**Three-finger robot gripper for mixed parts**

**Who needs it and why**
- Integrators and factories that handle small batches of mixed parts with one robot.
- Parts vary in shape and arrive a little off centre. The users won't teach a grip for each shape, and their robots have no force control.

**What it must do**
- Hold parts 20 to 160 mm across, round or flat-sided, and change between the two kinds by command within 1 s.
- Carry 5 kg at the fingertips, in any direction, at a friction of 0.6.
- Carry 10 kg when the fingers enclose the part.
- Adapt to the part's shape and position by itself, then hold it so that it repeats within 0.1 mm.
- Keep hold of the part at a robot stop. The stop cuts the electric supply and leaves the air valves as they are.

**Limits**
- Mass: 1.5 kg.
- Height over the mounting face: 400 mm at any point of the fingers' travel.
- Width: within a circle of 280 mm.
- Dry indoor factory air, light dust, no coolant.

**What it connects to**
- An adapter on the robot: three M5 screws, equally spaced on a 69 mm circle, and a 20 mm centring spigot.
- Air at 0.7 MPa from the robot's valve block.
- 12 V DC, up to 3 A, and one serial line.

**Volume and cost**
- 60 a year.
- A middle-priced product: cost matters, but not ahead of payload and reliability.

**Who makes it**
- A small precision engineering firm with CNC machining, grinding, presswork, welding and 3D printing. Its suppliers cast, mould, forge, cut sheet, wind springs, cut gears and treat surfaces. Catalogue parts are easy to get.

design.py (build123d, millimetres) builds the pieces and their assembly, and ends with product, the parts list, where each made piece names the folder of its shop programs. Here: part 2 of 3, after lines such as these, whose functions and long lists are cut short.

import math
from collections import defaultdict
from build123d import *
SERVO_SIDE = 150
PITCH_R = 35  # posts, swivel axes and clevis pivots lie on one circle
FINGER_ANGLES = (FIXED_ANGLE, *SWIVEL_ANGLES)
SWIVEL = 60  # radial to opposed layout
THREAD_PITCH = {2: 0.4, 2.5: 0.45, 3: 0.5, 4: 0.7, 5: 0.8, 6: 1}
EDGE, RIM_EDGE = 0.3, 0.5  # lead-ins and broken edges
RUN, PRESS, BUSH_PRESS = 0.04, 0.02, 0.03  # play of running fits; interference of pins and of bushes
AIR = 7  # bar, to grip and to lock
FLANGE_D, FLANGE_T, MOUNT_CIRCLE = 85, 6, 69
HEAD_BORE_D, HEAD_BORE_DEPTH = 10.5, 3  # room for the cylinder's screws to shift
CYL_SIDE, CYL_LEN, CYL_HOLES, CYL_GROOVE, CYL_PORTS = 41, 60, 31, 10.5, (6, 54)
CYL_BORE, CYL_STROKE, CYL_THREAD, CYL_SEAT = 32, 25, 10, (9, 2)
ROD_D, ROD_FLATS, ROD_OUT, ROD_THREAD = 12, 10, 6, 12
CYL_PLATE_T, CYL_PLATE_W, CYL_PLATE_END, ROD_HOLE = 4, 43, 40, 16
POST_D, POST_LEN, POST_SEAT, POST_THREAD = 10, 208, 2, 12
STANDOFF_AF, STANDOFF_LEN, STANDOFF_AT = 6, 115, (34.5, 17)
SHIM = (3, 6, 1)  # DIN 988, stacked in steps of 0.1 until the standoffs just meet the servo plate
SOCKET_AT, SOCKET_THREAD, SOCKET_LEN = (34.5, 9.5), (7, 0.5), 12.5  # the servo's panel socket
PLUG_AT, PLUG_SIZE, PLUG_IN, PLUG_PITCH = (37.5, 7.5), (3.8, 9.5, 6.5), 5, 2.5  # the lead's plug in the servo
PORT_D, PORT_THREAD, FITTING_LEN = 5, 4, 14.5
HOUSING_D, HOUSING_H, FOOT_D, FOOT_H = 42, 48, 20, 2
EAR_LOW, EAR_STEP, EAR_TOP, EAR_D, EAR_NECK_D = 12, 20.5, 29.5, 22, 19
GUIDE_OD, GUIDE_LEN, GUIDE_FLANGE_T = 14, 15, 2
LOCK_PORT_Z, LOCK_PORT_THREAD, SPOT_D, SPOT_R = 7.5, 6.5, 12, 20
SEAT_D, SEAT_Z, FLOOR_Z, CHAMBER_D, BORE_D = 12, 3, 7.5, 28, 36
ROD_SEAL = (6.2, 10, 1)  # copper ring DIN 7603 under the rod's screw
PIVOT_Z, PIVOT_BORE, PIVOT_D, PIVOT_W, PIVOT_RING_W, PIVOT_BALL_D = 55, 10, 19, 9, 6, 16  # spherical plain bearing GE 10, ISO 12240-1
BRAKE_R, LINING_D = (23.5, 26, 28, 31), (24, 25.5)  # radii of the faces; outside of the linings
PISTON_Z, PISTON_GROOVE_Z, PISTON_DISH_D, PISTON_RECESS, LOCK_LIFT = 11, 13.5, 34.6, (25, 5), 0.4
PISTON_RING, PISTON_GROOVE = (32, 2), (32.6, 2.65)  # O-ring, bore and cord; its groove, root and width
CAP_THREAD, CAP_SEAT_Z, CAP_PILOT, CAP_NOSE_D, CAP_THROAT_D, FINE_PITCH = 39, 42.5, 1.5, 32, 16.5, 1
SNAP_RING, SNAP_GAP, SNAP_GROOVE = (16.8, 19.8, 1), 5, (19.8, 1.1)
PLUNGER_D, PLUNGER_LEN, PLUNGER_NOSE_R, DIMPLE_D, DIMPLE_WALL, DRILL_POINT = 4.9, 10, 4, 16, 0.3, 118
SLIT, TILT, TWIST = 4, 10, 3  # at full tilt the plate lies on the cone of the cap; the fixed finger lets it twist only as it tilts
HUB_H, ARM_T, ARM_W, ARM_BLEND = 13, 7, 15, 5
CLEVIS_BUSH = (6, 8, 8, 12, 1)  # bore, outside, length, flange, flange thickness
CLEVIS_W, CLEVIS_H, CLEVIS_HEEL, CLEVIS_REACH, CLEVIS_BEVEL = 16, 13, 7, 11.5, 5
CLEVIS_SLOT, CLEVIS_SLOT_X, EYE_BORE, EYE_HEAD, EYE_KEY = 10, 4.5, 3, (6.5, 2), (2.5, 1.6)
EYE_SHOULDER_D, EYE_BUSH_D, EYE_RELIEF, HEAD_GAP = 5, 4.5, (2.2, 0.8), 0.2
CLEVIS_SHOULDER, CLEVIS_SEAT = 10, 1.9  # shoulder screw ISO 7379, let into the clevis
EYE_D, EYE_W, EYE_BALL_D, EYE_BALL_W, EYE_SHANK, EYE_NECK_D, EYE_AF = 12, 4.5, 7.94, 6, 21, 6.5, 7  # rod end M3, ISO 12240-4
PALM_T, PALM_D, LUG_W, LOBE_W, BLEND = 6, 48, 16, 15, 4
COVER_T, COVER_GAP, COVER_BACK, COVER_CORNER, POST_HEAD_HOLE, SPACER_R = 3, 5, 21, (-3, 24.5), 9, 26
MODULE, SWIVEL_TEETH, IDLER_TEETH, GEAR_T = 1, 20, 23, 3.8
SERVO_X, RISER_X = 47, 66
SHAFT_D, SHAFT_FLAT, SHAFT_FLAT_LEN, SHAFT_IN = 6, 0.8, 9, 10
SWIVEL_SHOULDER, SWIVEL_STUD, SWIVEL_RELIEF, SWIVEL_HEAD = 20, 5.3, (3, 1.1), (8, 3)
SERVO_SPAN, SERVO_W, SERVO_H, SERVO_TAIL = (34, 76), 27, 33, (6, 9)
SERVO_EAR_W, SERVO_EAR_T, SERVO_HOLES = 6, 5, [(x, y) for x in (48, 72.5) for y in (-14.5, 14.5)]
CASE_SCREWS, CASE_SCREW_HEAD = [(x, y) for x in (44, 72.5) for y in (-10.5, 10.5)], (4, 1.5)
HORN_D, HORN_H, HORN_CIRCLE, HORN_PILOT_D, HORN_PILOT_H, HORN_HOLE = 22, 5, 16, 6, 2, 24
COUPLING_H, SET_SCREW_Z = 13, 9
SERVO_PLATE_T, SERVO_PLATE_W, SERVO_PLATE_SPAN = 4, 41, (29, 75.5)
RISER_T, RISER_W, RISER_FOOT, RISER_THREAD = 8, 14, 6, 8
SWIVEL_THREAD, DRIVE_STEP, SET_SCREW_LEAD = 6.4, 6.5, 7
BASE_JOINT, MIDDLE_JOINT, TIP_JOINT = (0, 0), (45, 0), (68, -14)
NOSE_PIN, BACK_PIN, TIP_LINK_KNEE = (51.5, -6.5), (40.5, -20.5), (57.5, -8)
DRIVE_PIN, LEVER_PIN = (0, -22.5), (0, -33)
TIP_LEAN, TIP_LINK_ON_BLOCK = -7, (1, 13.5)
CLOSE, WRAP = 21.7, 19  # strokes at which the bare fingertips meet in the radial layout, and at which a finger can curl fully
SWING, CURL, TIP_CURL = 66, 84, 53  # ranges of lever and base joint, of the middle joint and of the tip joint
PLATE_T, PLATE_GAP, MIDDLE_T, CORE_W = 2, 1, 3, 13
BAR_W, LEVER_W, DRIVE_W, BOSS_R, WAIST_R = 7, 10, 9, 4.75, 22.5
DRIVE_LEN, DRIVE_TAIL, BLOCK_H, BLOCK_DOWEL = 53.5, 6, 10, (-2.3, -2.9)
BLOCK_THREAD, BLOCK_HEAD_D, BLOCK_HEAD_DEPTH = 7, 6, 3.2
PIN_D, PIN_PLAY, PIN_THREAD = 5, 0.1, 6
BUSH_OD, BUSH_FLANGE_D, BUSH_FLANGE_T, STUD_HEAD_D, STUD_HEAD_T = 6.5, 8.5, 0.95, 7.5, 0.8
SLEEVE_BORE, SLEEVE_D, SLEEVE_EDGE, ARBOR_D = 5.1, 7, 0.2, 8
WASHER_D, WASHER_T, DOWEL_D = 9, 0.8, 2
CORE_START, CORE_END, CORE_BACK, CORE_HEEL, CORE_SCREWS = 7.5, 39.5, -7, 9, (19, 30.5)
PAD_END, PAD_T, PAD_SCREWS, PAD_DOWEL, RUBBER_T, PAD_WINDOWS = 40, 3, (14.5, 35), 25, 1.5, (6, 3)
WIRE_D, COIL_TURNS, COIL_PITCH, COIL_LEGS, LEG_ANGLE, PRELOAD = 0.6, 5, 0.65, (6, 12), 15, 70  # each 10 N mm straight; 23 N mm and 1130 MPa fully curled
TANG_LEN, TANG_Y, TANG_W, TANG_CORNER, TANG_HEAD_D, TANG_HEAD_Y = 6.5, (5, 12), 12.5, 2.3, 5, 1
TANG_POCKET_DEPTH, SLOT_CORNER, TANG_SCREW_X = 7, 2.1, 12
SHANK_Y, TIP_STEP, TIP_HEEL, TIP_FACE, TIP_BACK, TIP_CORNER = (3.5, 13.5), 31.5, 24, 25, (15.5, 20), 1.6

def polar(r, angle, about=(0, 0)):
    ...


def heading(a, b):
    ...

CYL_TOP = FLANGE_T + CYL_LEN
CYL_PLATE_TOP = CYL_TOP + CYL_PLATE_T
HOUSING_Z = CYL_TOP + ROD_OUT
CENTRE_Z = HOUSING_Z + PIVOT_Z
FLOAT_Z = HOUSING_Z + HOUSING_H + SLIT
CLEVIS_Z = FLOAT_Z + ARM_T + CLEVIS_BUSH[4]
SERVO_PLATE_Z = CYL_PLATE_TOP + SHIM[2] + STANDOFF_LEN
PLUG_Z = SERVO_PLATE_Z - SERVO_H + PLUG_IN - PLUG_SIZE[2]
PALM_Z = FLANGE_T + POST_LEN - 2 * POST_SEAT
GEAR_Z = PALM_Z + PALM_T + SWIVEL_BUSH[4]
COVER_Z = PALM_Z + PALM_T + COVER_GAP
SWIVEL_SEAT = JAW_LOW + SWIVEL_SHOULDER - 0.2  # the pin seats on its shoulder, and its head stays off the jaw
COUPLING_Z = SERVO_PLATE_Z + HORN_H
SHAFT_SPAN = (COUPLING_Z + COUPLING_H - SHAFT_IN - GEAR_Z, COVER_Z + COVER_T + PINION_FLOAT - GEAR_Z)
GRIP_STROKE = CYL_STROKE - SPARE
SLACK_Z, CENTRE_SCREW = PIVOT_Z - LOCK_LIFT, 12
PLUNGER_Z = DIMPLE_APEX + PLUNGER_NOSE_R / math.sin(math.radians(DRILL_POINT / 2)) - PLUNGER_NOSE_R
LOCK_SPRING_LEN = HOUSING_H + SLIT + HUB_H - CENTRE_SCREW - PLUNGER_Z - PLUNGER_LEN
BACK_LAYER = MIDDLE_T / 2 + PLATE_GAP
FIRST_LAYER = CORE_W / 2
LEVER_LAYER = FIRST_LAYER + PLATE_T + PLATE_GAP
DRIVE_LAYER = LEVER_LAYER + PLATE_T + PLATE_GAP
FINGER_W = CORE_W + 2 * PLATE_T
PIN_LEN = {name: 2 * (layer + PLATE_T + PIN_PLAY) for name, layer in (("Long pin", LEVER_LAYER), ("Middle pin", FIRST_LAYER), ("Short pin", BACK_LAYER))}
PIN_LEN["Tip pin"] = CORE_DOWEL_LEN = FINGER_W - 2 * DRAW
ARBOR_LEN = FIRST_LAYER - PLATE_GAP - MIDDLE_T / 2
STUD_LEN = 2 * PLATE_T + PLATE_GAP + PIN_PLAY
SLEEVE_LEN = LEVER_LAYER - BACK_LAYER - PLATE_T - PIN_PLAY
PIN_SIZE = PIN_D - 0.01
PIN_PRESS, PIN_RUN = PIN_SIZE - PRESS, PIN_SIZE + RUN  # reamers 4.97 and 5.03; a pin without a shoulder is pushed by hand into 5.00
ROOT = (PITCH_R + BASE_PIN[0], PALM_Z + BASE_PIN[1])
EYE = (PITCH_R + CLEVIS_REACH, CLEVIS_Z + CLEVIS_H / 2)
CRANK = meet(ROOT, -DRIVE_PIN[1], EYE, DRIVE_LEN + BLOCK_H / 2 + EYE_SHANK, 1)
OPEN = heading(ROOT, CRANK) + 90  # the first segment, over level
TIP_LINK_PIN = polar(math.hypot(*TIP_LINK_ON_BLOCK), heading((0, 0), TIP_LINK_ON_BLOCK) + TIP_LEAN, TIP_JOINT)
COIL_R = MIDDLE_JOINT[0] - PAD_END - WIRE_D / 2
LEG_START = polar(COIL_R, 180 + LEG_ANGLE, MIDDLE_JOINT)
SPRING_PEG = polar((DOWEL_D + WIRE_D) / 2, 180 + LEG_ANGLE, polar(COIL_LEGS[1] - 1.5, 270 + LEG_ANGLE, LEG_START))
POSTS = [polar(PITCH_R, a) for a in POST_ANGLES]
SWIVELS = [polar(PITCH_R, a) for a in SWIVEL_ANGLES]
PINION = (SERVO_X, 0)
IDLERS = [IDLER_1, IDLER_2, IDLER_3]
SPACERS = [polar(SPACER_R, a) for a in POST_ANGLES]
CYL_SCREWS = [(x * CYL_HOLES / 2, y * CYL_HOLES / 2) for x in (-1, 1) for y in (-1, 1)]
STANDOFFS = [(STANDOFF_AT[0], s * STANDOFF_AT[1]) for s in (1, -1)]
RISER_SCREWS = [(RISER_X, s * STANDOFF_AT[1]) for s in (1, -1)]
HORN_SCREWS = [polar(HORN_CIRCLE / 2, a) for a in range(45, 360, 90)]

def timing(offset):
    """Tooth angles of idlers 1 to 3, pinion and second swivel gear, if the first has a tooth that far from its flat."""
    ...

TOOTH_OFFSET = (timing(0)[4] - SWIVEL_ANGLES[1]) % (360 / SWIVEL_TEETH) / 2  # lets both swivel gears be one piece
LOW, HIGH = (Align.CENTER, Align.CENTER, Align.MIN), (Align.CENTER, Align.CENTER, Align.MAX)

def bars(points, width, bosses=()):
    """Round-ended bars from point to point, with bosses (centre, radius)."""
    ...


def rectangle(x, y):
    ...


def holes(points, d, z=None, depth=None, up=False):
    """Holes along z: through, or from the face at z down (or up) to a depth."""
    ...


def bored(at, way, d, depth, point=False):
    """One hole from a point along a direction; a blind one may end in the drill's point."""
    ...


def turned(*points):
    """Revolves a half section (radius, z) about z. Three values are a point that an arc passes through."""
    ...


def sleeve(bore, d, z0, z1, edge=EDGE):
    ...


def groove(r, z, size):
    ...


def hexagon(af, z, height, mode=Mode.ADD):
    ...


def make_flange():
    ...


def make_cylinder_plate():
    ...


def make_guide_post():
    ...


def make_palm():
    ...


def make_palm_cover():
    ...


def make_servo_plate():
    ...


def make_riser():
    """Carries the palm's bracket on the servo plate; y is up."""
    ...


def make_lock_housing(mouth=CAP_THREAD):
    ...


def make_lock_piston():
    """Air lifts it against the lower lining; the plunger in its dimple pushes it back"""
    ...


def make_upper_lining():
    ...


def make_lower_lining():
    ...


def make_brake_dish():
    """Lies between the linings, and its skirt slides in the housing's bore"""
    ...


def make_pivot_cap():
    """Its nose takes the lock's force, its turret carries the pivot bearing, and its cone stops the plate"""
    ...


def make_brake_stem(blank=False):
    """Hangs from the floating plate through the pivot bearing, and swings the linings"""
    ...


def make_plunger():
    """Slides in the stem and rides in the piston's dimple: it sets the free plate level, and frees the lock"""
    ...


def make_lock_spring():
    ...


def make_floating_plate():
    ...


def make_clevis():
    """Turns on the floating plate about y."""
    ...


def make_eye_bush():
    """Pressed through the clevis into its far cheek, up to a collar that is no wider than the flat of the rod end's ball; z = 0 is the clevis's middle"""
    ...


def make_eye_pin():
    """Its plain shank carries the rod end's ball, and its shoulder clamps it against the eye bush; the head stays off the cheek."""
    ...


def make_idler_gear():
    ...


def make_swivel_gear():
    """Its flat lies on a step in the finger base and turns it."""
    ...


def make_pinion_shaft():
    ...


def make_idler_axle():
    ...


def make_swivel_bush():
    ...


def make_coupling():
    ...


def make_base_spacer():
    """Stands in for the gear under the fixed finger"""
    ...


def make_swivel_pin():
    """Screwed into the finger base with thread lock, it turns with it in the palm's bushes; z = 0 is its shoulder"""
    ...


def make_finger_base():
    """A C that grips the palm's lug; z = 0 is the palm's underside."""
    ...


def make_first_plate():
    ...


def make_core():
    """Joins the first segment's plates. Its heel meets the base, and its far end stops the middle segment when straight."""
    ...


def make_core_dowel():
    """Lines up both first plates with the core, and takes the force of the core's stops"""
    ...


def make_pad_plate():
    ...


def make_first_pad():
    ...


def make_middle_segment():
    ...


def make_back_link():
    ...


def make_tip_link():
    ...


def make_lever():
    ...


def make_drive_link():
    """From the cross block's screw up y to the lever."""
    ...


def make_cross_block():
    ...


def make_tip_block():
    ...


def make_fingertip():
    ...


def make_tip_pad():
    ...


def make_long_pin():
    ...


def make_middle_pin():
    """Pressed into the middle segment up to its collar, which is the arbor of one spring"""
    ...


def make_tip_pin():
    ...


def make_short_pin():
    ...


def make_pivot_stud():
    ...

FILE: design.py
def make_link_bush():
    """Its flange is the thrust washer between two layers"""
    r = (BUSH_OD + BUSH_PRESS) / 2
    with BuildPart() as bush:
        turned((PIN_RUN / 2, -BUSH_FLANGE_T), (BUSH_FLANGE_D / 2, -BUSH_FLANGE_T), (BUSH_FLANGE_D / 2, 0), (r, 0), (r, PLATE_T - EDGE), (r - EDGE, PLATE_T), (PIN_RUN / 2, PLATE_T))
    return bush.part


def make_plain_bush():
    """Bears the tip joint and the idlers, and keeps the back links apart on the lever's pin"""
    with BuildPart() as bush:
        sleeve(PIN_RUN, BUSH_OD + BUSH_PRESS, -MIDDLE_T / 2, MIDDLE_T / 2)
    return bush.part


def make_pin_sleeve():
    with BuildPart() as part:
        sleeve(SLEEVE_BORE, SLEEVE_D, 0, SLEEVE_LEN, SLEEVE_EDGE)
    return part.part


def make_spring_sleeve():
    """The arbor of the other spring"""
    with BuildPart() as part:
        sleeve(SLEEVE_BORE, ARBOR_D, 0, ARBOR_LEN, SLEEVE_EDGE)
    return part.part


def spring_ends(side):
    """The tips of a torsion spring's legs: on the pad plate, and past the middle segment's peg."""
    inner = MIDDLE_T / 2 + WIRE_D / 2 + PIN_PLAY
    outer = inner + COIL_PITCH * (COIL_TURNS + LEG_ANGLE / 360)
    return Vector(MIDDLE_JOINT[0] - COIL_R, COIL_LEGS[0], side * outer), Vector(*polar(COIL_LEGS[1], 270 + LEG_ANGLE, LEG_START), side * inner)


def torsion_spring(side):
    """Holds the middle joint straight until the first pad touches"""
    start, end = spring_ends(side)
    quarters = [90 * k for k in range(4 * COIL_TURNS)] + [360 * COIL_TURNS + LEG_ANGLE]
    angles = [a + (b - a) * k / 3 for a, b in zip(quarters, quarters[1:]) for k in range(3)] + quarters[-1:]
    coil = [Vector(*polar(COIL_R, 180 + a, MIDDLE_JOINT), start.Z + (end.Z - start.Z) * a / angles[-1]) for a in angles]
    with BuildPart() as spring:
        with BuildLine() as wire:
            Line(start, coil[0])
            add(Edge.make_spline(coil, [Vector(0, -1, 0), Vector(*polar(1, 270 + LEG_ANGLE), 0)], scale=False))
            Line(coil[-1], end)
        with BuildSketch(Plane(start, z_dir=(0, -1, 0))):
            Circle(WIRE_D / 2)
        sweep(path=wire.wire())
    return spring.part


def make_left_spring():
    return torsion_spring(1)


def make_right_spring():
    return torsion_spring(-1)


# ======== Bought units
def make_cylinder_body():
    half = CYL_SIDE / 2
    with BuildPart() as body:
        with BuildSketch():
            RectangleRounded(CYL_SIDE, CYL_SIDE, 3)
            with PolarLocations(half, 4):
                with Locations((0, CYL_GROOVE), (0, -CYL_GROOVE)):  # switch grooves
                    Rectangle(3, 1.8, mode=Mode.SUBTRACT)
                    with Locations((-1.8, 0)):
                        Circle(1.4, mode=Mode.SUBTRACT)
        extrude(amount=CYL_LEN)
        holes(CYL_SCREWS, 5 - THREAD_PITCH[5])
        holes(CYL_SCREWS, 5, 0, CYL_THREAD, up=True)
        holes(CYL_SCREWS, 5, CYL_LEN, CYL_THREAD)
        holes([(0, 0)], CYL_SEAT[0], 0, CYL_SEAT[1], up=True)
        holes([(0, 0)], ROD_D + 0.2, CYL_LEN, CYL_LEN - 12)
        for z in CYL_PORTS:
            bored((half, 0, z), (-1, 0, 0), PORT_D, PORT_THREAD + 0.5)
    return body.part


def make_cylinder_rod():
    top = CYL_LEN + ROD_OUT
    with BuildPart() as rod:
        sleeve(0, ROD_D, 12, top, RIM_EDGE)
        with Locations((0, ROD_FLATS, top), (0, -ROD_FLATS, top)):
            Box(ROD_D, ROD_FLATS, ROD_OUT - 1, align=HIGH, mode=Mode.SUBTRACT)
        holes([(0, 0)], 6, top, ROD_THREAD)
    return rod.part


def make_pivot_ring():
    with BuildPart() as outer:
        sleeve(0, PIVOT_D, -PIVOT_RING_W / 2, PIVOT_RING_W / 2)
        Sphere(PIVOT_BALL_D / 2 + RUN / 2, mode=Mode.SUBTRACT)
    return outer.part


def make_pivot_ball():
    with BuildPart() as ball:
        Sphere(PIVOT_BALL_D / 2)
        Box(PIVOT_D, PIVOT_D, PIVOT_W, mode=Mode.INTERSECT)
        holes([(0, 0)], PIVOT_BORE)
    return ball.part


def make_throttle_stem():
    with BuildPart() as stem:
        turned((1.2, -PORT_THREAD), (PORT_D / 2, -PORT_THREAD), (PORT_D / 2, 14), (3.5, 14), (3.5, 16.5), (1.5, 16.5), (1.5, 22), (3, 22), (3, 25.5), (2.5, 26), (0, 26), (0, 10), (1.2, 10))
        hexagon(8, 0, 3)
        hexagon(6, 17.5, 2.5)
        bored((0, 0, 9), (1, 0, 0), 2, PORT_D)
    return stem.part


def make_throttle_body():
    with BuildPart() as body:
        sleeve(0, 9.5, 3, 14)
        with Locations(Plane((0, 0, 9), z_dir=(1, 0, 0))):
            Cylinder(4, 7, align=LOW)
            with Locations((0, 0, 6)):
                Cylinder(5.75, 12, align=LOW)
        holes([(0, 0)], PORT_D)
        bored((18, 0, 9), (-1, 0, 0), 8, 5)
        bored((18, 0, 9), (-1, 0, 0), 6.1, 11)
        bored((15, 0, 9), (-1, 0, 0), 9, 2)
        bored((0, 0, 9), (1, 0, 0), 2.5, 18)
    return body.part


def make_throttle_collar():
    with BuildPart() as collar:
        turned((3.05, -4), (4.5, -4), (4.5, -3), (4, -3), (4, 0.8), (5.5, 0.8), (5.5, 2.2), (5, 2.8), (3.05, 2.8))
    return collar.part


def make_lock_fitting_collar():
    z = FITTING_LEN
    with BuildPart() as collar:
        turned((2.1, z - 4.5), (2.95, z - 4.5), (2.95, z + 1.1), (4, z + 1.1), (4, z + 1.9), (3.7, z + 2.2), (2.1, z + 2.2))
    return collar.part


def make_lock_fitting():
    with BuildPart() as body:
        turned((0, -PORT_THREAD), (PORT_D / 2, -PORT_THREAD), (PORT_D / 2, 0), (4.9, 0), (4.9, FITTING_LEN - 0.6), (4.3, FITTING_LEN), (0, FITTING_LEN))
        hexagon(10, 0, 4)
        holes([(0, 0)], 2.5)
        holes([(0, 0)], 4.2, FITTING_LEN, 12.8)
        holes([(0, 0)], 6, FITTING_LEN, 6)
    return body.part


def plug_section(tight=0):
    with BuildSketch(mode=Mode.PRIVATE) as sketch:
        Rectangle(PLUG_SIZE[0] + tight, PLUG_SIZE[1] + tight)
        with Locations((PLUG_SIZE[0] / 2, 0)):
            Rectangle(1.4, 3)  # key
    return sketch.sketch


def make_servo_plug():
    with BuildPart() as plug:
        extrude(plug_section(2 * PRESS), PLUG_SIZE[2])
    return plug.part


def make_servo_case():
    """Hangs under z = 0; the output's axis is at x = SERVO_X."""
    with BuildPart() as case:
        extrude(rectangle(SERVO_SPAN, (-SERVO_W / 2, SERVO_W / 2)), -SERVO_H)
        fillet(case.edges().filter_by(Axis.Z), 1.5)
        extrude(Pos(0, 0, -SERVO_H) * rectangle((SERVO_SPAN[1] - 12, SERVO_SPAN[1] + SERVO_TAIL[0]), (-SERVO_W / 2, SERVO_W / 2)), SERVO_TAIL[1])
        for x, y in SERVO_HOLES:
            extrude(bars([(x, y / 2), (x, y)], SERVO_EAR_W), -SERVO_EAR_T)
        with Locations(*[(x, y, -SERVO_H) for x, y in CASE_SCREWS]):
            Cylinder(CASE_SCREW_HEAD[0] / 2, CASE_SCREW_HEAD[1], align=HIGH)
        with BuildSketch(Plane.XY.offset(SERVO_TAIL[1] - SERVO_H)):  # seam of the rear cover
            with Locations((sum(SERVO_SPAN) / 2, 0)):
                Rectangle(60, 40)
                RectangleRounded(SERVO_SPAN[1] - SERVO_SPAN[0] - 1, SERVO_W - 1, 1, mode=Mode.SUBTRACT)
        extrude(amount=0.6, mode=Mode.SUBTRACT)
        holes(SERVO_HOLES, 2, 0, SERVO_EAR_T)
        holes([PINION], 8.05, 0, 8)
        extrude(Pos(*PLUG_AT, -SERVO_H) * plug_section(), PLUG_IN, mode=Mode.SUBTRACT)
    return case.part


def make_servo_horn():
    with BuildPart() as horn:
        pilot = HORN_PILOT_D / 2 - RUN / 2
        turned((0, -8), (4, -8), (4, 0.3), (HORN_D / 2, 0.3), (HORN_D / 2, HORN_H), (pilot, HORN_H), (pilot, HORN_H + HORN_PILOT_H), (0, HORN_H + HORN_PILOT_H))
        holes(HORN_SCREWS, 2, HORN_H, 4)
    return horn.part


def make_servo_socket():
    """Three poles, screwed into the cylinder plate from below"""
    with BuildPart() as socket:
        sleeve(0, SOCKET_THREAD[0], 0, CYL_PLATE_T + 1.5)
        sleeve(0, 5.5, CYL_PLATE_T, SOCKET_LEN)
        sleeve(0, 8, -1, 0)
        holes([(0, 0)], 5, -1, 7, up=True)
    return socket.part


def make_rod_end_eye():
    """The bore runs along y, and the shank points down."""
    with BuildPart() as eye:
        Cylinder(EYE_D / 2, EYE_W, rotation=(90, 0, 0))
        fillet(eye.edges().filter_by(GeomType.CIRCLE), 0.15 * EYE_W)
        with Locations((0, 0, -EYE_SHANK)):
            Cylinder(EYE_NECK_D / 2, EYE_SHANK - (EYE_BALL_D + EYE_D) / 4, align=LOW)
        hexagon(EYE_AF, -EYE_SHANK, 3)
        holes([(0, 0)], 3, -EYE_SHANK, 10, up=True)
        with Locations((0, EYE_W / 2, 0), (0, -EYE_W / 2, 0)):
            Cylinder(0.35 * EYE_BALL_D + 0.15 * EYE_D, 0.1 * EYE_W, rotation=(90, 0, 0), mode=Mode.SUBTRACT)
        Sphere(EYE_BALL_D / 2 + 0.03, mode=Mode.SUBTRACT)
    return eye.part


def make_rod_end_ball():
    with BuildPart() as ball:
        Sphere(EYE_BALL_D / 2)
        Box(EYE_BALL_D, EYE_BALL_W, EYE_BALL_D, mode=Mode.INTERSECT)
        Cylinder(1.5, EYE_BALL_W, rotation=(90, 0, 0), mode=Mode.SUBTRACT)
    return ball.part


def make_standoff():
    with BuildPart() as standoff:
        hexagon(STANDOFF_AF, 0, STANDOFF_LEN)
        holes([(0, 0)], 3, 0, 8, up=True)
        holes([(0, 0)], 3, STANDOFF_LEN, 8)
    return standoff.part


def flanged_bush(bore, d, length, flange, t, rim=0):
    """The flange stands on z = 0; a chamfer on its rim leads in what is pushed across it."""
    with BuildPart() as bush:
        turned((bore / 2, t - length), (d / 2 - EDGE, t - length), (d / 2, t - length + EDGE), (d / 2, 0), (flange / 2, 0), *[(flange / 2, t - rim)] * bool(rim), (flange / 2 - rim, t),
               (bore / 2 + EDGE, t), (bore / 2, t - EDGE))
    return bush.part


def ring(bore, d, height):
    with BuildPart() as part:
        Cylinder(d / 2, height, align=LOW)
        holes([(0, 0)], bore)
    return part.part


def make_snap_ring():
    with BuildPart() as part:
        add(ring(*SNAP_RING))
        extrude(rectangle((0, PIVOT_D), (-SNAP_GAP / 2, SNAP_GAP / 2)), SNAP_RING[2], mode=Mode.SUBTRACT)
    return part.part


def dowel(length):
    with BuildPart() as part:
        sleeve(0, DOWEL_D, 0, length, 0.2)
    return part.part


def o_ring(bore, cord):
    with BuildPart() as part:
        Torus((bore + cord) / 2, cord / 2)
    return part.part


HEADS = {"ISO4762": {2: (3.8, 2, 1.5), 2.5: (4.5, 2.5, 2), 3: (5.5, 3, 2.5), 5: (8.5, 5, 4), 6: (10, 6, 5)}, "ISO7045": {2.5: (5, 2.1, 0)},
         "ISO7380": {3: (5.7, 1.65, 2), 4: (7.6, 2.2, 2.5), 5: (9.5, 2.75, 3)}, "ISO10642": {2.5: (5.6, 1.55, 1.5), 5: (11.2, 3.1, 3), 6: (13.4, 3.7, 4)}, "ISO4026": {3: (3, 0, 1.5), 4: (4, 0, 2)}}  # across, high, key


def screw(standard, size, length):
    (d, k, key), r, tip = HEADS[standard][size], size / 2, 0.12 * size
    head = {"ISO4762": [(r, 0), (d / 2, 0), (d / 2, 0.9 * k), (d / 2 - 0.1 * k, k), (0, k)],
            "ISO7380": [(r, 0), (d / 2, 0), (d / 2, 0.15 * k), (0.39 * d, 0.66 * k, 0), (0.23 * d, k), (0, k)],
            "ISO7045": [(r, 0), (d / 2, 0), (d / 2, 0.45 * k), (0.43 * d, 0.77 * k, 0), (0.3 * d, k), (0, k)],
            "ISO10642": [(r, -k), (d / 2, 0), (0, 0)], "ISO4026": [(r, 0), (0, 0)]}[standard]
    with BuildPart() as part:
        turned((0, -length), (r - tip, -length), (r, tip - length), *head)
        if key:
            hexagon(key, head[-1][1], -0.6 * max(k, key), Mode.SUBTRACT)
        else:
            with Locations((0, 0, k)):
                Box(size, 0.6, k, mode=Mode.SUBTRACT)
                Box(0.6, size, k, mode=Mode.SUBTRACT)
    return part.part


def make_clevis_screw():
    """Its shoulder seats on z = 0."""
    r, top = (CLEVIS_BUSH[0] - RUN / 2) / 2, CLEVIS_SHOULDER + 4.5
    with BuildPart() as part:
        turned((0, -9.5), (2, -9.5), (2.5, -9), *groove(2.5, -2.4, (3.86, 2.4))[:3], (r, 0), (r, CLEVIS_SHOULDER), (5, CLEVIS_SHOULDER), (5, top - EDGE), (5 - EDGE, top), (0, top))
        hexagon(3, top, -2.4, Mode.SUBTRACT)
    return part.part


# ======== Where each copy stands, in the order of assembly
PLACES, BODIES, JOINS, ORDER = defaultdict(list), {"frame": []}, [], []
JOINTS, LOOPS, SPRINGS, STOPS, FOLLOWERS = [], [], [], [], []
PLAN = Rot(0, 0, SERVO_SIDE)
UP, DOWN = (0, 0, 1), (0, 0, -1)


def point(place, at=(0, 0, 0)):
    return [round(v, 4) for v in (place * Pos(*at)).position]


def direction(place, way=UP):
    return [round(v, 6) for v in (place * Pos(*way)).position - place.position]


def copy(piece, body, place):
    PLACES[piece].append(place)
    BODIES.setdefault(body, []).append(name := f"{piece}-{len(PLACES[piece])}")
    return name


def fit(steps, piece, body, place, way=UP, travel=30, **joins):
    """Adds a copy that comes from that way in its own frame, and its joins: press=copy, glue=copy."""
    name = copy(piece, body, place)
    steps.append({"put": [name], "from": direction(place, way), "travel": travel} if steps else {"put": [name]})
    JOINS.extend([name, other, kind] for kind, others in joins.items() for other in ([others] if isinstance(others, str) else others))
    return name


def fit_group(steps, name, group, way, travel=30):
    steps += [{"group": name, "steps": group}, {"put": ["@" + name], "from": way, "travel": travel}]


def on_plan(at, z, down=False, turn=0):
    return PLAN * Pos(*at, z) * Rot(0, 0, turn) * Rot(180 * down, 0, 0)


def hinge(name, on, moves, place, at=(0, 0, 0), **more):
    JOINTS.append({"name": name, "type": "hinge", "on": on, "moves": moves, "at": point(place, at), "axis": direction(place), **more})


def build_frame():
    fit(ORDER, "Flange", "frame", PLAN)
    fit(ORDER, "Cylinder body", "frame", on_plan((0, 0), FLANGE_T))
    ORDER[-1]["put"].append(copy("Cylinder rod", "slide", on_plan((0, 0), FLANGE_T)))
    for at in CYL_SCREWS:
        fit(ORDER, "Button screw M5", "frame", on_plan(at, HEAD_BORE_DEPTH, down=True))
    for z, droop in zip(CYL_PORTS, (-22, 38)):
        port = PLAN * Plane((CYL_SIDE / 2, 0, FLANGE_T + z), x_dir=(0, -1, 0), z_dir=(1, 0, 0)).location * Rot(0, 0, droop)
        fit(ORDER, "Throttle stem", "frame", port)
        ORDER[-1]["put"] += [copy("Throttle body", "frame", port), copy("Throttle collar", "frame", port * Pos(18, 0, 9) * Rot(0, 90, 0))]
    legs = []
    fit(legs, "Cylinder plate", "frame", on_plan((0, 0), CYL_TOP))
    fit(legs, "Servo socket", "frame", on_plan(SOCKET_AT, CYL_TOP), DOWN)
    for at in STANDOFFS:
        fit(legs, "Shim", "frame", on_plan(at, CYL_PLATE_TOP))
        fit(legs, "Standoff", "frame", on_plan(at, CYL_PLATE_TOP + SHIM[2]))
        fit(legs, "Cap screw M3", "frame", on_plan(at, CYL_TOP, down=True))
    fit_group(ORDER, "cylinder plate", legs, UP)
    for at in CYL_SCREWS:
        fit(ORDER, "Button screw M5", "frame", on_plan(at, CYL_PLATE_TOP), travel=130)
    for at in POSTS:
        fit(ORDER, "Guide post", "frame", on_plan(at, FLANGE_T - POST_SEAT), travel=200)
        fit(ORDER, "Flange screw", "frame", on_plan(at, 0, down=True))


def build_floating_unit():
    housing, unit = on_plan((0, 0), HOUSING_Z), []
    shell = fit(unit, "Lock housing", "slide", housing)
    for at in POSTS:
        fit(unit, "Guide bush", "slide", on_plan(at, HOUSING_Z + EAR_TOP), travel=45, press=shell)
    port = housing * Pos(SPOT_R, 0, LOCK_PORT_Z) * Rot(0, 90, 0)
    fit(unit, "Lock fitting", "slide", port)
    unit[-1]["put"].append(copy("Lock fitting collar", "release collar", port))
    fit_group(ORDER, "lock housing", unit, UP, 140)
    seal, piston, cap, plate, pivot = [], [], [], [], on_plan((0, 0), CENTRE_Z)
    fit(seal, "Rod screw, thread lock", "slide", housing * Pos(0, 0, SEAT_Z + ROD_SEAL[2]))
    fit(seal, "Sealing ring", "slide", housing * Pos(0, 0, SEAT_Z), DOWN)
    fit_group(ORDER, "rod screw", seal, UP, 150)  # its hole has 0.3 of room all round, so that the posts alone place the housing
    crown = fit(piston, "Lock piston", "lock piston", housing)
    fit(piston, "Piston O-ring", "lock piston", housing * Pos(0, 0, PISTON_GROOVE_Z + PISTON_GROOVE[1] / 2), DOWN)  # dry, on its PTFE coat
    fit_group(ORDER, "lock piston", piston, UP, 130)
    below = crown
    for piece, guide in (("Lower lining", "floating plate"), ("Brake dish", "slide"), ("Upper lining", "floating plate")):
        name, body = fit(ORDER, piece, piece.lower(), housing, travel=120), piece.lower()
        JOINTS.append({"name": body, "type": "slide", "on": guide, "moves": body, "at": [0, 0, CENTRE_Z - BRAKE_R[1]], "axis": UP, "range": [0, LOCK_LIFT]})
        FOLLOWERS.append({"joint": body, "between": [name, below], "toward": -1})
        below = name
    fit(ORDER, "Brake stem", "floating plate", pivot, travel=120)
    cone = fit(cap, "Pivot cap", "slide", housing)
    fit(cap, "Pivot ring", "slide", pivot)
    cap[-1]["put"].append(copy("Pivot ball", "floating plate", pivot))
    fit(cap, "Snap ring", "slide", pivot * Pos(0, 0, PIVOT_RING_W / 2), snap=cone)
    fit_group(ORDER, "pivot cap", cap, UP, 110)
    plunger = fit(ORDER, "Plunger", "plunger", housing * Pos(0, 0, PLUNGER_Z), travel=120)  # dry, down the stem's bore: no grease may reach the linings
    foot = HOUSING_Z + PLUNGER_Z + PLUNGER_LEN
    spring = fit(ORDER, "Lock spring", "floating plate", on_plan((0, 0), foot), travel=120)
    SPRINGS.append({"copy": spring, "from": ["plunger", [0, 0, foot]], "to": ["floating plate", [0, 0, foot + LOCK_SPRING_LEN]]})
    FOLLOWERS.append({"joint": "plunger", "between": [plunger, crown], "toward": -1})
    arms = fit(plate, "Floating plate", "floating plate", on_plan((0, 0), FLOAT_Z))
    for k, angle in enumerate(FINGER_ANGLES, 1):
        at, body = polar(PITCH_R, angle), "floating plate" if k == 1 else f"clevis {k}"
        if k == 1:  # the fixed finger's clevis is clamped, and so keeps the plate from turning
            fit(plate, "Clevis washer", body, on_plan(at, FLOAT_Z + ARM_T))
        else:
            fit(plate, "Clevis bush", "floating plate", on_plan(at, FLOAT_Z + ARM_T), press=arms)
        place, fork = on_plan(at, CLEVIS_Z, turn=angle) * Rot(90, 0, 0), []
        clevis = fit(fork, "Clevis", body, place)
        fit(fork, "Eye bush", body, place * Pos(CLEVIS_REACH, CLEVIS_H / 2), DOWN, press=clevis)
        fit_group(plate, f"clevis {k}", fork, UP)
        fit(plate, "Clamp screw, thread lock" if k == 1 else "Clevis screw, thread lock", body, on_plan(at, FLOAT_Z if k == 1 else CLEVIS_Z + CLEVIS_SEAT, down=True))
    fit_group(ORDER, "floating plate", plate, UP, 120)
    fit(ORDER, "Centre screw, thread lock", "floating plate", on_plan((0, 0), FLOAT_Z + HUB_H), travel=100)
    JOINTS.extend([  # the whole stroke is used round a workpiece, or where the opposed fingers pass each other
        {"name": "grip", "type": "slide", "on": "frame", "moves": "slide", "at": [0, 0, CYL_TOP], "axis": UP, "range": [0, GRIP_STROKE], "after": {"swivel 2": SWIVEL}},
        {"name": "lock", "type": "slide", "on": "slide", "moves": "lock piston", "at": [0, 0, HOUSING_Z + PISTON_Z], "axis": UP, "range": [0, LOCK_LIFT]},
        {"name": "plunger", "type": "slide", "on": "floating plate", "moves": "plunger", "at": [0, 0, foot], "axis": UP, "range": [0, 3]},
        {"name": "tube release", "type": "slide", "on": "slide", "moves": "release collar", "at": point(port, (0, 0, FITTING_LEN)), "axis": direction(port, DOWN), "range": [0, 1]},
        {"name": "float", "type": "ball", "on": "slide", "moves": "floating plate", "at": [0, 0, CENTRE_Z], "axis": UP,
         "range": {"tilt": [-TILT, TILT], "lean": [-TILT, TILT], "turn": [-TWIST, TWIST]}, "after": {"grip": CLOSE / 2, "swivel 2": 0}, "holds_by": "load"}])
    # Free, the plunger holds the plate level with 0.4 N m. Locked, it bears (712 - 55) N x a friction of 0.28 x the sum of BRAKE_R = 20 N m; 5 kg across the fingertips ask 11 to 14.
    # In the opposed layout the paired fingers' eyes lie nearer the pivot than the fixed one's: a loose part is pinched with the lock on, which then carries 5 N m of that.


def build_palm():
    *idler_teeth, pinion_tooth, _ = timing(TOOTH_OFFSET)
    servo, palm, top = [], [], COVER_Z + COVER_T
    fit(servo, "Servo plate", "frame", on_plan((0, 0), SERVO_PLATE_Z))
    case = fit(servo, "Servo case", "frame", on_plan((0, 0), SERVO_PLATE_Z), DOWN)
    servo[-1]["put"].append(copy("Servo horn", "servo output", on_plan(PINION, SERVO_PLATE_Z, turn=(turn := pinion_tooth + 11 * 360 / IDLER_TEETH))))
    for at in SERVO_HOLES:
        fit(servo, "Servo screw", "frame", on_plan(at, SERVO_PLATE_Z + SERVO_PLATE_T))
    coupling = on_plan(PINION, COUPLING_Z, turn=turn)
    fit(servo, "Coupling", "servo output", coupling)
    for at in HORN_SCREWS:
        fit(servo, "Horn screw, thread lock", "servo output", coupling * Pos(*at, COUPLING_H))
    fit(servo, "Riser", "frame", on_plan((RISER_X, 0), SERVO_PLATE_Z + SERVO_PLATE_T, turn=90) * Rot(90, 0, 0), (0, 1, 0))
    for at in RISER_SCREWS:
        fit(servo, "Cap screw M3", "frame", on_plan(at, SERVO_PLATE_Z + SERVO_PLATE_T + RISER_FOOT))

    plate = fit(palm, "Palm", "frame", on_plan((0, 0), PALM_Z))
    for at in [polar(PITCH_R, a) for a in FINGER_ANGLES]:
        fit(palm, "Swivel bush", "frame", on_plan(at, PALM_Z + PALM_T), press=plate)
        fit(palm, "Swivel bush", "frame", on_plan(at, PALM_Z, down=True), press=plate)
    fit(palm, "Swivel bush", "frame", on_plan(PINION, PALM_Z + PALM_T), press=plate)  # the pinion's other bearing is the servo's
    for at in IDLERS:
        fit(palm, "Idler axle", "frame", on_plan(at, PALM_Z + PALM_T))
        fit(palm, "Washer", "frame", on_plan(at, PALM_Z, down=True))
        fit(palm, "Axle screw", "frame", on_plan(at, PALM_Z - WASHER_T, down=True))
    for k, angle in enumerate(FINGER_ANGLES, 1):
        at, body, base = polar(PITCH_R, angle), "frame" if k == 1 else f"base {k}", []
        spine = fit(base, "Finger base", body, on_plan(at, PALM_Z, turn=angle))
        fit(base, "Base spacer" if k == 1 else "Swivel gear", body, on_plan(at, GEAR_Z, turn=angle + TOOTH_OFFSET), (*polar(-1, -TOOTH_OFFSET), 0))
        fit_group(palm, f"finger base {k}", base, direction(PLAN, (*polar(1, angle), 0)))
        fit(palm, "Swivel pin", body, on_plan(at, PALM_Z + SWIVEL_SEAT, turn=angle), DOWN)
        if k > 1:  # in each layout the servo presses the bases on these stops, which takes the backlash out of the gears
            STOPS.extend({"joint": f"swivel {k}", "at": end, "between": [spine, plate]} for end in (0, SWIVEL))
    fit(palm, "Pinion shaft", "servo output", on_plan(PINION, GEAR_Z, turn=turn), travel=50)
    for k, (at, tooth) in enumerate(zip(IDLERS, idler_teeth), 1):
        place, idler = on_plan(at, GEAR_Z + PIN_PLAY / 2, turn=tooth), []
        wheel = fit(idler, "Idler gear", f"idler {k}", place)
        fit(idler, "Plain bush", f"idler {k}", place * Pos(0, 0, MIDDLE_T / 2), press=wheel)  # down to the table of the press
        fit_group(palm, f"idler {k}", idler, UP)
        hinge(f"idler {k}", "frame", f"idler {k}", on_plan(at, GEAR_Z))
    for at in SPACERS + [(RISER_X, 0)]:
        fit(palm, "Cover spacer", "frame", on_plan(at, PALM_Z + PALM_T))
    fit(palm, "Palm cover", "frame", on_plan((0, 0), COVER_Z))
    for at in SPACERS:
        fit(palm, "Cover screw", "frame", on_plan(at, top))
    for at in IDLERS:
        fit(palm, "Washer", "frame", on_plan(at, top))
        fit(palm, "Button screw M3", "frame", on_plan(at, top + WASHER_T))
    fit(palm, "Washer", "servo output", on_plan(PINION, GEAR_Z + SHAFT_SPAN[1]))
    fit(palm, "Pivot screw, thread lock", "servo output", on_plan(PINION, GEAR_Z + SHAFT_SPAN[1] + WASHER_T))
    fit_group(palm, "servo", servo, DOWN)  # the pinion shaft centres it, and the riser alone sets its height
    fit(palm, "Riser screw", "frame", on_plan((RISER_X, 0), top), travel=40)
    # A feeler gauge under the washer holds the pinion at its float while the coupling's screw is tightened.
    fit(palm, "Coupling screw, thread lock", "servo output", coupling * Pos((SHAFT_D - 2 * SHAFT_FLAT) / 2 + 8, 0, SET_SCREW_Z) * Rot(0, 90, 0))
    fit_group(ORDER, "palm", palm, UP, 70)
    for at in POSTS:
        fit(ORDER, "Post screw", "frame", on_plan(at, PALM_Z + PALM_T), travel=45)
    for at in STANDOFFS:
        fit(ORDER, "Cap screw M3", "frame", on_plan(at, SERVO_PLATE_Z + SERVO_PLATE_T), travel=40)
    fit(ORDER, "Servo plug", "frame", on_plan(PLUG_AT, PLUG_Z), DOWN, 10, press=case)  # its contacts and a ramp hold it, and it pulls out by hand
    held_open = {f"{joint} joint {k}": 0 for joint in ("base", "middle") for k in (1, 2, 3)}  # the layout is changed with the fingers on their stops
    hinge("swivel 2", "frame", "base 2", on_plan(SWIVELS[0], GEAR_Z), range=[0, SWIVEL], after=held_open)
    hinge("swivel 3", "frame", "base 3", on_plan(SWIVELS[1], GEAR_Z, down=True), range=[0, SWIVEL], after=held_open)
    hinge("servo", "frame", "servo output", on_plan(PINION, GEAR_Z))  # it and the idlers turn 52 degrees, between the stops of the bases

def build_finger(k, angle):
    plane = PLAN * Rot(0, 0, angle) * Rot(90, 0, 0)
    first = plane * Pos(*ROOT) * Rot(0, 0, OPEN)
    tip = first * Pos(*TIP_JOINT) * Rot(0, 0, TIP_LEAN)
    drive = plane * Pos(*EYE) * Rot(0, 0, heading(EYE, CRANK) - 90) * Pos(0, EYE_SHANK + BLOCK_H / 2)
    base, clevis = ("frame", "floating plate") if k == 1 else (f"base {k}", f"clevis {k}")
    segment, middle, distal, lever, back, pull, push = (f"{name} {k}" for name in ("first segment", "middle segment", "fingertip", "lever", "back links", "tip links", "drive links"))
    steps, block, core, sides = [], [], [], (1, -1)

    def outward(frame, at, side, layer):
        return frame * Pos(*at, side * layer) * Rot(180 * (side < 0), 0, 0)

    def retain(into, body, at, layer):
        for side in sides:
            fit(into, "Washer", body, outward(first, at, side, layer))
            fit(into, "Pivot screw, thread lock", body, outward(first, at, side, layer + WASHER_T))

    def flat_link(piece, body, side, layer, bushes, studs=(), frame=first):
        """A plate with its bushes and studs pressed in, which then goes on from its side."""
        group = []
        plate = fit(group, piece, body, frame * Pos(0, 0, side * (layer + PLATE_T / 2) - PLATE_T / 2))
        for kind, points in (("Link bush", bushes), ("Pivot stud", studs)):
            for at in points:
                fit(group, kind, body, outward(first, at, side, layer), DOWN, press=plate)
        fit_group(steps, f"{plate.lower()} with bushes", group, direction(first, (0, 0, side)), 40)

    triangle = fit(steps, "Middle segment", middle, first)
    fit(steps, "Plain bush", middle, first * Pos(*TIP_JOINT), press=triangle)
    fit(steps, "Spring peg", middle, first * Pos(*SPRING_PEG, -4), press=triangle)
    fit(steps, "Middle pin", middle, first * Pos(*MIDDLE_JOINT), press=triangle)
    fit(steps, "Spring sleeve", middle, outward(first, MIDDLE_JOINT, -1, MIDDLE_T / 2))
    fit(steps, "Short pin", middle, first * Pos(*BACK_PIN))
    holder = fit(block, "Tip block", distal, tip)
    finger = fit(block, "Fingertip", distal, tip, (1, 0, 0))
    fit(block, "Tang screw, thread lock", distal, tip * Pos(TANG_SCREW_X, TANG_HEAD_Y) * Rot(90, 0, 0))
    fit(block, "Fingertip pad", distal, tip * Pos(0, TIP_FACE) * Rot(-90, 0, 0), glue=finger)
    fit(block, "Long pin", distal, first * Pos(*TIP_LINK_PIN))
    fit_group(steps, f"tip block {k}", block, direction(tip, (1, 0, 0)))
    fit(steps, "Tip pin", distal, first * Pos(*TIP_JOINT))
    retain(steps, distal, TIP_JOINT, FINGER_W / 2)
    fit(steps, "Plain bush", lever, first * Pos(*LEVER_PIN))
    for side in sides:
        flat_link("Back link", back, side, BACK_LAYER, [LEVER_PIN, BACK_PIN])
    retain(steps, middle, BACK_PIN, PIN_LEN["Short pin"] / 2)
    fit(steps, "Long pin", lever, first * Pos(*LEVER_PIN))
    for side, piece in zip(sides, ("Left spring", "Right spring")):
        fit(steps, "Pin sleeve", lever, outward(first, LEVER_PIN, side, LEVER_LAYER - SLEEVE_LEN))
        ends = [point(first, end) for end in spring_ends(side)]
        SPRINGS.append({"copy": fit(steps, piece, segment, first, (0, 0, side)), "from": [segment, ends[0]], "to": [middle, ends[1]]})
    pad = first * Pos(0, BAR_W / 2) * Rot(-90, 0, 0)
    stop = fit(core, "Finger core", segment, first)
    fit(core, "Dowel", segment, pad * Pos(PAD_DOWEL, 0, -3), press=stop)
    plate = fit(core, "Pad plate", segment, pad)
    for x in PAD_SCREWS:
        fit(core, "Pad screw, thread lock", segment, pad * Pos(x, 0, PAD_T))
    fit(core, "Finger pad", segment, pad * Pos(0, 0, PAD_T), glue=plate)
    for x in CORE_SCREWS:
        fit(core, "Core dowel", segment, first * Pos(x, 0))
    fit_group(steps, f"core {k}", core, direction(first, (-1, 0, 0)), 50)
    for side in sides:
        flat_link("First plate", segment, side, FIRST_LAYER, [BASE_JOINT, MIDDLE_JOINT], [NOSE_PIN])
        for x in CORE_SCREWS:
            fit(steps, "Core screw, thread lock", segment, outward(first, (x, 0), side, FINGER_W / 2))
    retain(steps, middle, MIDDLE_JOINT, PIN_LEN["Middle pin"] / 2)
    for side in sides:
        flat_link("Tip link", pull, side, LEVER_LAYER, [NOSE_PIN, TIP_LINK_PIN])
        flat_link("Lever", lever, side, LEVER_LAYER, [BASE_JOINT], [DRIVE_PIN])
    for body, at in ((segment, NOSE_PIN), (distal, TIP_LINK_PIN), (lever, LEVER_PIN)):
        retain(steps, body, at, PIN_LEN["Long pin"] / 2)
    foot = []
    cross = fit(foot, "Cross block", push, drive)
    fit(foot, "Rod end eye", push, drive * Pos(0, -BLOCK_H / 2 - EYE_SHANK) * Rot(90, 0, 0))
    foot[-1]["put"].append(copy("Rod end ball", clevis, plane * Pos(*EYE) * Rot(90, 0, 0)))
    fit(foot, "Rod end screw, thread lock", push, drive * Pos(0, BLOCK_H / 2 - BLOCK_HEAD_DEPTH) * Rot(-90, 0, 0))
    for side in sides:
        fit(foot, "Dowel", push, outward(drive, BLOCK_DOWEL, side, DRIVE_LAYER + PLATE_T - 6), press=cross)
    flat_link("Drive link", push, 1, DRIVE_LAYER, [DRIVE_PIN], frame=drive)
    fit_group(steps, f"cross block {k}", foot, direction(first, DOWN), 40)
    flat_link("Drive link", push, -1, DRIVE_LAYER, [DRIVE_PIN], frame=drive)
    for side in sides:
        fit(steps, "Block screw, thread lock", push, outward(drive, (0, 0), side, DRIVE_LAYER + PLATE_T))
    retain(steps, lever, DRIVE_PIN, LEVER_LAYER + STUD_LEN)
    fit_group(ORDER, f"finger {k}", steps, direction(plane, (1, 0, 0)), 60)
    fit(ORDER, "Long pin", base, first)
    fit(ORDER, "Base screw, thread lock", base, plane * Pos(ROOT[0] + PIN_SIZE / 2 + 6, ROOT[1]) * Rot(0, 90, 0), travel=12)
    retain(ORDER, base, BASE_JOINT, PIN_LEN["Long pin"] / 2)
    fit(ORDER, "Eye pin", clevis, plane * Pos(*EYE), DOWN)  # with thread lock

    hinge(f"base joint {k}", base, segment, first, range=[0, SWING], after={"swivel 2": SWIVEL})
    hinge(f"middle joint {k}", segment, middle, first, MIDDLE_JOINT, range=[0, CURL], after={"grip": WRAP})
    hinge(f"tip joint {k}", middle, distal, first, TIP_JOINT, range=[0, TIP_CURL], after={"grip": WRAP})
    hinge(f"lever {k}", base, lever, first, range=[0, SWING], after={"swivel 2": SWIVEL})
    hinge(f"back link {k}", lever, back, first, LEVER_PIN)
    hinge(f"tip link {k}", segment, pull, first, NOSE_PIN)
    hinge(f"drive link {k}", lever, push, first, DRIVE_PIN)
    if k > 1:
        hinge(f"clevis {k}", "floating plate", clevis, on_plan(polar(PITCH_R, angle), CLEVIS_Z))
    LOOPS.extend([{"between": [back, middle], "at": point(first, BACK_PIN), "axis": direction(first)},
                  {"between": [pull, distal], "at": point(first, TIP_LINK_PIN), "axis": direction(first)},
                  {"between": [push, clevis], "type": "ball", "at": point(plane, EYE), "axis": direction(first)}])
    STOPS.extend([{"joint": f"base joint {k}", "at": 0, "between": [stop, f"Finger base-{k}"]},
                  {"joint": f"middle joint {k}", "at": 0, "between": [triangle, stop]}, {"joint": f"middle joint {k}", "at": CURL, "between": [triangle, holder]}])


# ======== Piece list
BLACK, BLUE, HARD = "#17181a anodised aluminium", "#0d4f9e anodised aluminium", "#94918a hard anodised aluminium"
SILVER, STEEL = "aluminium", "stainless steel"
AL6061, AL7075, SS303, BRONZE = "aluminium 6061-T6", "aluminium 7075-T6", "stainless steel 303", "phosphor bronze"
SHAFTING, SS420, SPRING_WIRE, NBR, PHENOLIC, ACETAL = "hardened shaft steel", "stainless steel 420", "spring steel", "rubber NBR", "phenolic laminate", "acetal (POM)"
SCREWS = {"Flange screw": ("ISO10642", 5, 12), "Button screw M5": ("ISO7380", 5, 12), "Post screw": ("ISO4762", 5, 14),
          "Cap screw M3": ("ISO4762", 3, 10), "Centre screw, thread lock": ("ISO10642", 6, CENTRE_SCREW), "Clamp screw, thread lock": ("ISO4762", 5, 16),
          "Servo screw": ("ISO4762", 2, 8), "Horn screw, thread lock": ("ISO4762", 2, 16), "Coupling screw, thread lock": ("ISO4026", 4, 8),
          "Base screw, thread lock": ("ISO4026", 3, 6), "Axle screw": ("ISO4762", 3, 6), "Cover screw": ("ISO7380", 4, 14),
          "Riser screw": ("ISO7380", 4, 20), "Button screw M3": ("ISO7380", 3, 8), "Pivot screw, thread lock": ("ISO7380", 3, 5),
          "Tang screw, thread lock": ("ISO4762", 2.5, 10), "Pad screw, thread lock": ("ISO10642", 2.5, 8), "Core screw, thread lock": ("ISO7045", 2.5, 5),
          "Block screw, thread lock": ("ISO4762", 3, 8), "Rod end screw, thread lock": ("ISO4762", 3, 14), "Rod screw, thread lock": ("ISO4762", 6, 14)}


def made(material, finish, **more):
    return {"material": material, "finish": finish, **more}


def bought(name, material, finish, grams, *threads):
    return {"bought": name, "material": material, "finish": finish, "grams": grams, **({"threads": list(threads)} if threads else {})}


def thread(d, start, end, male=False, pitch=None):
    return {"male": male, "d": d, "pitch": pitch or THREAD_PITCH[d], "from": start, "to": end}


def pose(seconds, grip=0, swivel=0, curl=0, tilt=0, lock=0):
    return {"move": {"grip": grip, "swivel 2": swivel, "float.tilt": tilt, "float.lean": 0, "lock": lock, **{f"middle joint {k}": curl for k in (1, 2, 3)}}, "seconds": seconds}


if __name__ == "__main__":
    build_frame()
    build_floating_unit()
    build_palm()
    for number, finger_angle in enumerate(FINGER_ANGLES, 1):
        build_finger(number, finger_angle)

    def copies(name, piece=None):
        piece = screw(*SCREWS[name]) if piece is None else piece
        return [place * piece for place in PLACES[name]]

    assembly = Compound(children=[
        *copies("Flange", make_flange()),  # Flange
        *copies("Cylinder plate", make_cylinder_plate()),  # Cylinder plate
        *copies("Guide post", make_guide_post()),  # Guide post
        *copies("Palm", make_palm()),  # Palm
        *copies("Palm cover", make_palm_cover()),  # Palm cover
        *copies("Servo plate", make_servo_plate()),  # Servo plate
        *copies("Riser", make_riser()),  # Riser
        *copies("Lock housing", make_lock_housing()),  # Lock housing
        *copies("Brake stem", make_brake_stem()),  # Brake stem
        *copies("Plunger", make_plunger()),  # Plunger
        *copies("Lock piston", make_lock_piston()),  # Lock piston
        *copies("Lower lining", make_lower_lining()),  # Lower lining
        *copies("Upper lining", make_upper_lining()),  # Upper lining
        *copies("Lock spring", make_lock_spring()),  # Lock spring
        *copies("Brake dish", make_brake_dish()),  # Brake dish
        *copies("Pivot cap", make_pivot_cap()),  # Pivot cap
        *copies("Floating plate", make_floating_plate()),  # Floating plate
        *copies("Clevis", make_clevis()),  # Clevis
        *copies("Eye bush", make_eye_bush()),  # Eye bush
        *copies("Eye pin", make_eye_pin()),  # Eye pin
        *copies("Idler gear", make_idler_gear()),  # Idler gear
        *copies("Swivel gear", make_swivel_gear()),  # Swivel gear
        *copies("Pinion shaft", make_pinion_shaft()),  # Pinion shaft
        *copies("Idler axle", make_idler_axle()),  # Idler axle
        *copies("Swivel bush", make_swivel_bush()),  # Swivel bush
        *copies("Coupling", make_coupling()),  # Coupling
        *copies("Base spacer", make_base_spacer()),  # Base spacer
        *copies("Swivel pin", make_swivel_pin()),  # Swivel pin
        *copies("Finger base", make_finger_base()),  # Finger base
        *copies("First plate", make_first_plate()),  # First plate
        *copies("Finger core", make_core()),  # Finger core
        *copies("Core dowel", make_core_dowel()),  # Core dowel
        *copies("Pad plate", make_pad_plate()),  # Pad plate
        *copies("Finger pad", make_first_pad()),  # Finger pad
        *copies("Middle segment", make_middle_segment()),  # Middle segment
        *copies("Back link", make_back_link()),  # Back link
        *copies("Tip link", make_tip_link()),  # Tip link
        *copies("Lever", make_lever()),  # Lever
        *copies("Drive link", make_drive_link()),  # Drive link
        *copies("Cross block", make_cross_block()),  # Cross block
        *copies("Tip block", make_tip_block()),  # Tip block
        *copies("Fingertip", make_fingertip()),  # Fingertip
        *copies("Fingertip pad", make_tip_pad()),  # Fingertip pad
        *copies("Long pin", make_long_pin()),  # Long pin
        *copies("Middle pin", make_middle_pin()),  # Middle pin
        *copies("Tip pin", make_tip_pin()),  # Tip pin
        *copies("Short pin", make_short_pin()),  # Short pin
        *copies("Pivot stud", make_pivot_stud()),  # Pivot stud
        *copies("Link bush", make_link_bush()),  # Link bush
        *copies("Plain bush", make_plain_bush()),  # Plain bush
        *copies("Pin sleeve", make_pin_sleeve()),  # Pin sleeve
        *copies("Spring sleeve", make_spring_sleeve()),  # Spring sleeve
        *copies("Left spring", make_left_spring()),  # Left spring
        *copies("Right spring", make_right_spring()),  # Right spring
        *copies("Cylinder body", make_cylinder_body()),  # Cylinder body
        *copies("Cylinder rod", make_cylinder_rod()),  # Cylinder rod
        *copies("Throttle stem", make_throttle_stem()),  # Throttle stem
        *copies("Throttle body", make_throttle_body()),  # Throttle body
        *copies("Throttle collar", make_throttle_collar()),  # Throttle collar
        *copies("Lock fitting", make_lock_fitting()),  # Lock fitting
        *copies("Lock fitting collar", make_lock_fitting_collar()),  # Lock fitting collar
        *copies("Servo case", make_servo_case()),  # Servo case
        *copies("Servo horn", make_servo_horn()),  # Servo horn
        *copies("Servo socket", make_servo_socket()),  # Servo socket
        *copies("Servo plug", make_servo_plug()),  # Servo plug
        *copies("Rod end eye", make_rod_end_eye()),  # Rod end eye
        *copies("Rod end ball", make_rod_end_ball()),  # Rod end ball
        *copies("Pivot ring", make_pivot_ring()),  # Pivot ring
        *copies("Pivot ball", make_pivot_ball()),  # Pivot ball
        *copies("Standoff", make_standoff()),  # Standoff
        *copies("Guide bush", flanged_bush(POST_D + RUN, GUIDE_OD, GUIDE_LEN, EAR_D, GUIDE_FLANGE_T)),  # Guide bush
        *copies("Clevis bush", flanged_bush(*CLEVIS_BUSH)),  # Clevis bush
        *copies("Piston O-ring", o_ring(*PISTON_RING)),  # Piston O-ring
        *copies("Sealing ring", ring(*ROD_SEAL)),  # Sealing ring
        *copies("Snap ring", make_snap_ring()),  # Snap ring
        *copies("Shim", ring(*SHIM)),  # Shim
        *copies("Washer", ring(3.2, WASHER_D, WASHER_T)),  # Washer
        *copies("Clevis washer", ring(5.3, 10, CLEVIS_BUSH[4])),  # Clevis washer
        *copies("Cover spacer", ring(4.3, 8, COVER_GAP)),  # Cover spacer
        *copies("Dowel", dowel(6)),  # Dowel
        *copies("Spring peg", dowel(8)),  # Spring peg
        *copies("Clevis screw, thread lock", make_clevis_screw()),  # Clevis screw, thread lock
        *copies("Flange screw"),  # Flange screw
        *copies("Button screw M5"),  # Button screw M5
        *copies("Post screw"),  # Post screw
        *copies("Cap screw M3"),  # Cap screw M3
        *copies("Centre screw, thread lock"),  # Centre screw, thread lock
        *copies("Clamp screw, thread lock"),  # Clamp screw, thread lock
        *copies("Servo screw"),  # Servo screw
        *copies("Horn screw, thread lock"),  # Horn screw, thread lock
        *copies("Coupling screw, thread lock"),  # Coupling screw, thread lock
        *copies("Base screw, thread lock"),  # Base screw, thread lock
        *copies("Axle screw"),  # Axle screw
        *copies("Cover screw"),  # Cover screw
        *copies("Riser screw"),  # Riser screw
        *copies("Button screw M3"),  # Button screw M3
        *copies("Pivot screw, thread lock"),  # Pivot screw, thread lock
        *copies("Tang screw, thread lock"),  # Tang screw, thread lock
        *copies("Pad screw, thread lock"),  # Pad screw, thread lock
        *copies("Core screw, thread lock"),  # Core screw, thread lock
        *copies("Block screw, thread lock"),  # Block screw, thread lock
        *copies("Rod end screw, thread lock"),  # Rod end screw, thread lock
        *copies("Rod screw, thread lock"),  # Rod screw, thread lock
    ])

    CYLINDER = f"slim compact air cylinder {CYL_BORE} x {CYL_STROKE}, double-acting, {CYL_SIDE} square, inside thread M6, 10 bar"
    THROTTLE = "one-way flow control elbow M5, 6 mm tube, 10 bar"
    FITTING = "push-in pneumatic fitting M5, 4 mm tube, straight, 10 bar"
    SERVO = "bus servo 12 V 2.7 A, 1 N m rated, 2.9 N m at stall, 45 rpm, with gearbox, absolute encoder and driver"
    ROD_END = "female rod end M3, right-hand, bore 3, 2.4 kN"
    PIVOT = "spherical plain bearing GE 10 C, 10 x 19 x 9, PTFE lined, 21 kN, tilts 12 degrees"
    LINED = "mild steel strip with sintered bronze and PTFE lining"
    THRUST, LOCK_FORCE = (int(AIR / 10 * math.pi / 4 * d**2) for d in (CYL_BORE, BORE_D))  # before seals and spring
    port_thread = thread(PORT_D, [0, 0, 0], [0, 0, -PORT_THREAD], male=True)
    made_pieces = {
        "Flange": made(AL7075, SILVER), "Cylinder plate": made(AL6061, BLACK), "Guide post": made(SHAFTING, "chrome"),
        "Palm": made(AL6061, BLACK), "Palm cover": made(AL6061, BLACK), "Servo plate": made(AL6061, BLACK), "Riser": made(AL6061, BLACK),
        "Lock housing": made(AL6061, BLUE, threads=[thread(CAP_THREAD, [0, 0, HOUSING_H], [0, 0, CAP_SEAT_Z + CAP_PILOT], pitch=FINE_PITCH)]),
        "Brake stem": made(SS420, STEEL), "Plunger": made(ACETAL, "white plastic"), "Lock spring": made(SPRING_WIRE, "steel"),
        "Lock piston": made(AL7075, HARD), "Brake dish": made(AL7075, HARD), "Lower lining": made(PHENOLIC, "brown plastic"), "Upper lining": made(PHENOLIC, "brown plastic"),
        "Pivot cap": made(AL7075, "#17181a hard anodised aluminium", threads=[thread(CAP_THREAD, [0, 0, CAP_SEAT_Z + CAP_PILOT], [0, 0, HOUSING_H], True, FINE_PITCH)]),
        "Floating plate": made(AL7075, BLUE), "Clevis": made(AL7075, SILVER),
        "Eye bush": made(SS303, STEEL, threads=[thread(EYE_BORE, [0, 0, EYE_BALL_W / 2], [0, 0, CLEVIS_W / 2])]),
        "Eye pin": made(SS420, STEEL, threads=[thread(EYE_BORE, [0, 0, EYE_BALL_W / 2 - HEAD_GAP + EYE_RELIEF[1]], [0, 0, CLEVIS_W / 2], True)]),
        "Idler gear": made(AL7075, HARD), "Swivel gear": made(AL7075, HARD), "Pinion shaft": made(SS420, STEEL), "Idler axle": made(SS303, STEEL),
        "Swivel pin": made(SS420, STEEL, threads=[thread(4, [0, 0, SWIVEL_RELIEF[1]], [0, 0, SWIVEL_STUD], True)]),
        "Swivel bush": made(BRONZE, "bronze"), "Coupling": made(AL6061, SILVER), "Base spacer": made(AL6061, SILVER),
        "Finger base": made(AL7075, BLACK, threads=[thread(4, [0, 0, SWIVEL_SEAT], [0, 0, SWIVEL_SEAT + SWIVEL_THREAD])]),
        "First plate": made(AL7075, BLACK), "Finger core": made(AL6061, SILVER), "Pad plate": made(AL6061, SILVER), "Finger pad": made(NBR, "black rubber"),
        "Middle segment": made(AL7075, BLACK), "Back link": made(AL7075, BLACK), "Tip link": made(AL7075, BLACK), "Lever": made(AL7075, SILVER),
        "Drive link": made(AL7075, SILVER), "Cross block": made(AL6061, SILVER), "Tip block": made(AL7075, BLACK), "Fingertip": made(AL6061, SILVER),
        "Fingertip pad": made(NBR, "black rubber"), "Long pin": made(SS303, STEEL), "Middle pin": made(SS303, STEEL), "Short pin": made(SS303, STEEL),
        "Pivot stud": made(SS303, STEEL), "Link bush": made(BRONZE, "bronze"), "Plain bush": made(BRONZE, "bronze"), "Pin sleeve": made(AL6061, BLACK),
        "Tip pin": made(SS303, STEEL), "Core dowel": made(SS303, STEEL), "Spring sleeve": made(AL6061, BLACK),
        "Left spring": made(SPRING_WIRE, "steel", flexible=True), "Right spring": made(SPRING_WIRE, "steel", flexible=True)}

    product = {
        "name": "Three-finger adaptive robot gripper",
        "yearly": 60,
        "pieces": {
            **{name: {"folder": name.lower().replace(" ", "_"), **entry} for name, entry in made_pieces.items()},
            **{name: {"bought": "{} M{}x{}".format(*size), "finish": "blackened steel" if name == "Axle screw" else STEEL} for name, size in SCREWS.items()},
            "Cylinder body": bought(CYLINDER, "aluminium", SILVER, 185, *[thread(5, [x, y, a], [x, y, b]) for x, y in CYL_SCREWS for a, b in ((0, CYL_THREAD), (CYL_LEN, CYL_LEN - CYL_THREAD))],
                                    *[thread(PORT_D, [CYL_SIDE / 2, 0, z], [CYL_SIDE / 2 - PORT_THREAD - 0.5, 0, z]) for z in CYL_PORTS]),
            "Cylinder rod": bought(CYLINDER, "stainless steel", STEEL, 45, thread(6, [0, 0, CYL_LEN + ROD_OUT], [0, 0, CYL_LEN + ROD_OUT - ROD_THREAD])),
            "Throttle stem": bought(THROTTLE, "brass", "nickel", 5, port_thread),
            "Throttle body": bought(THROTTLE, "pbt", "black plastic", 2),
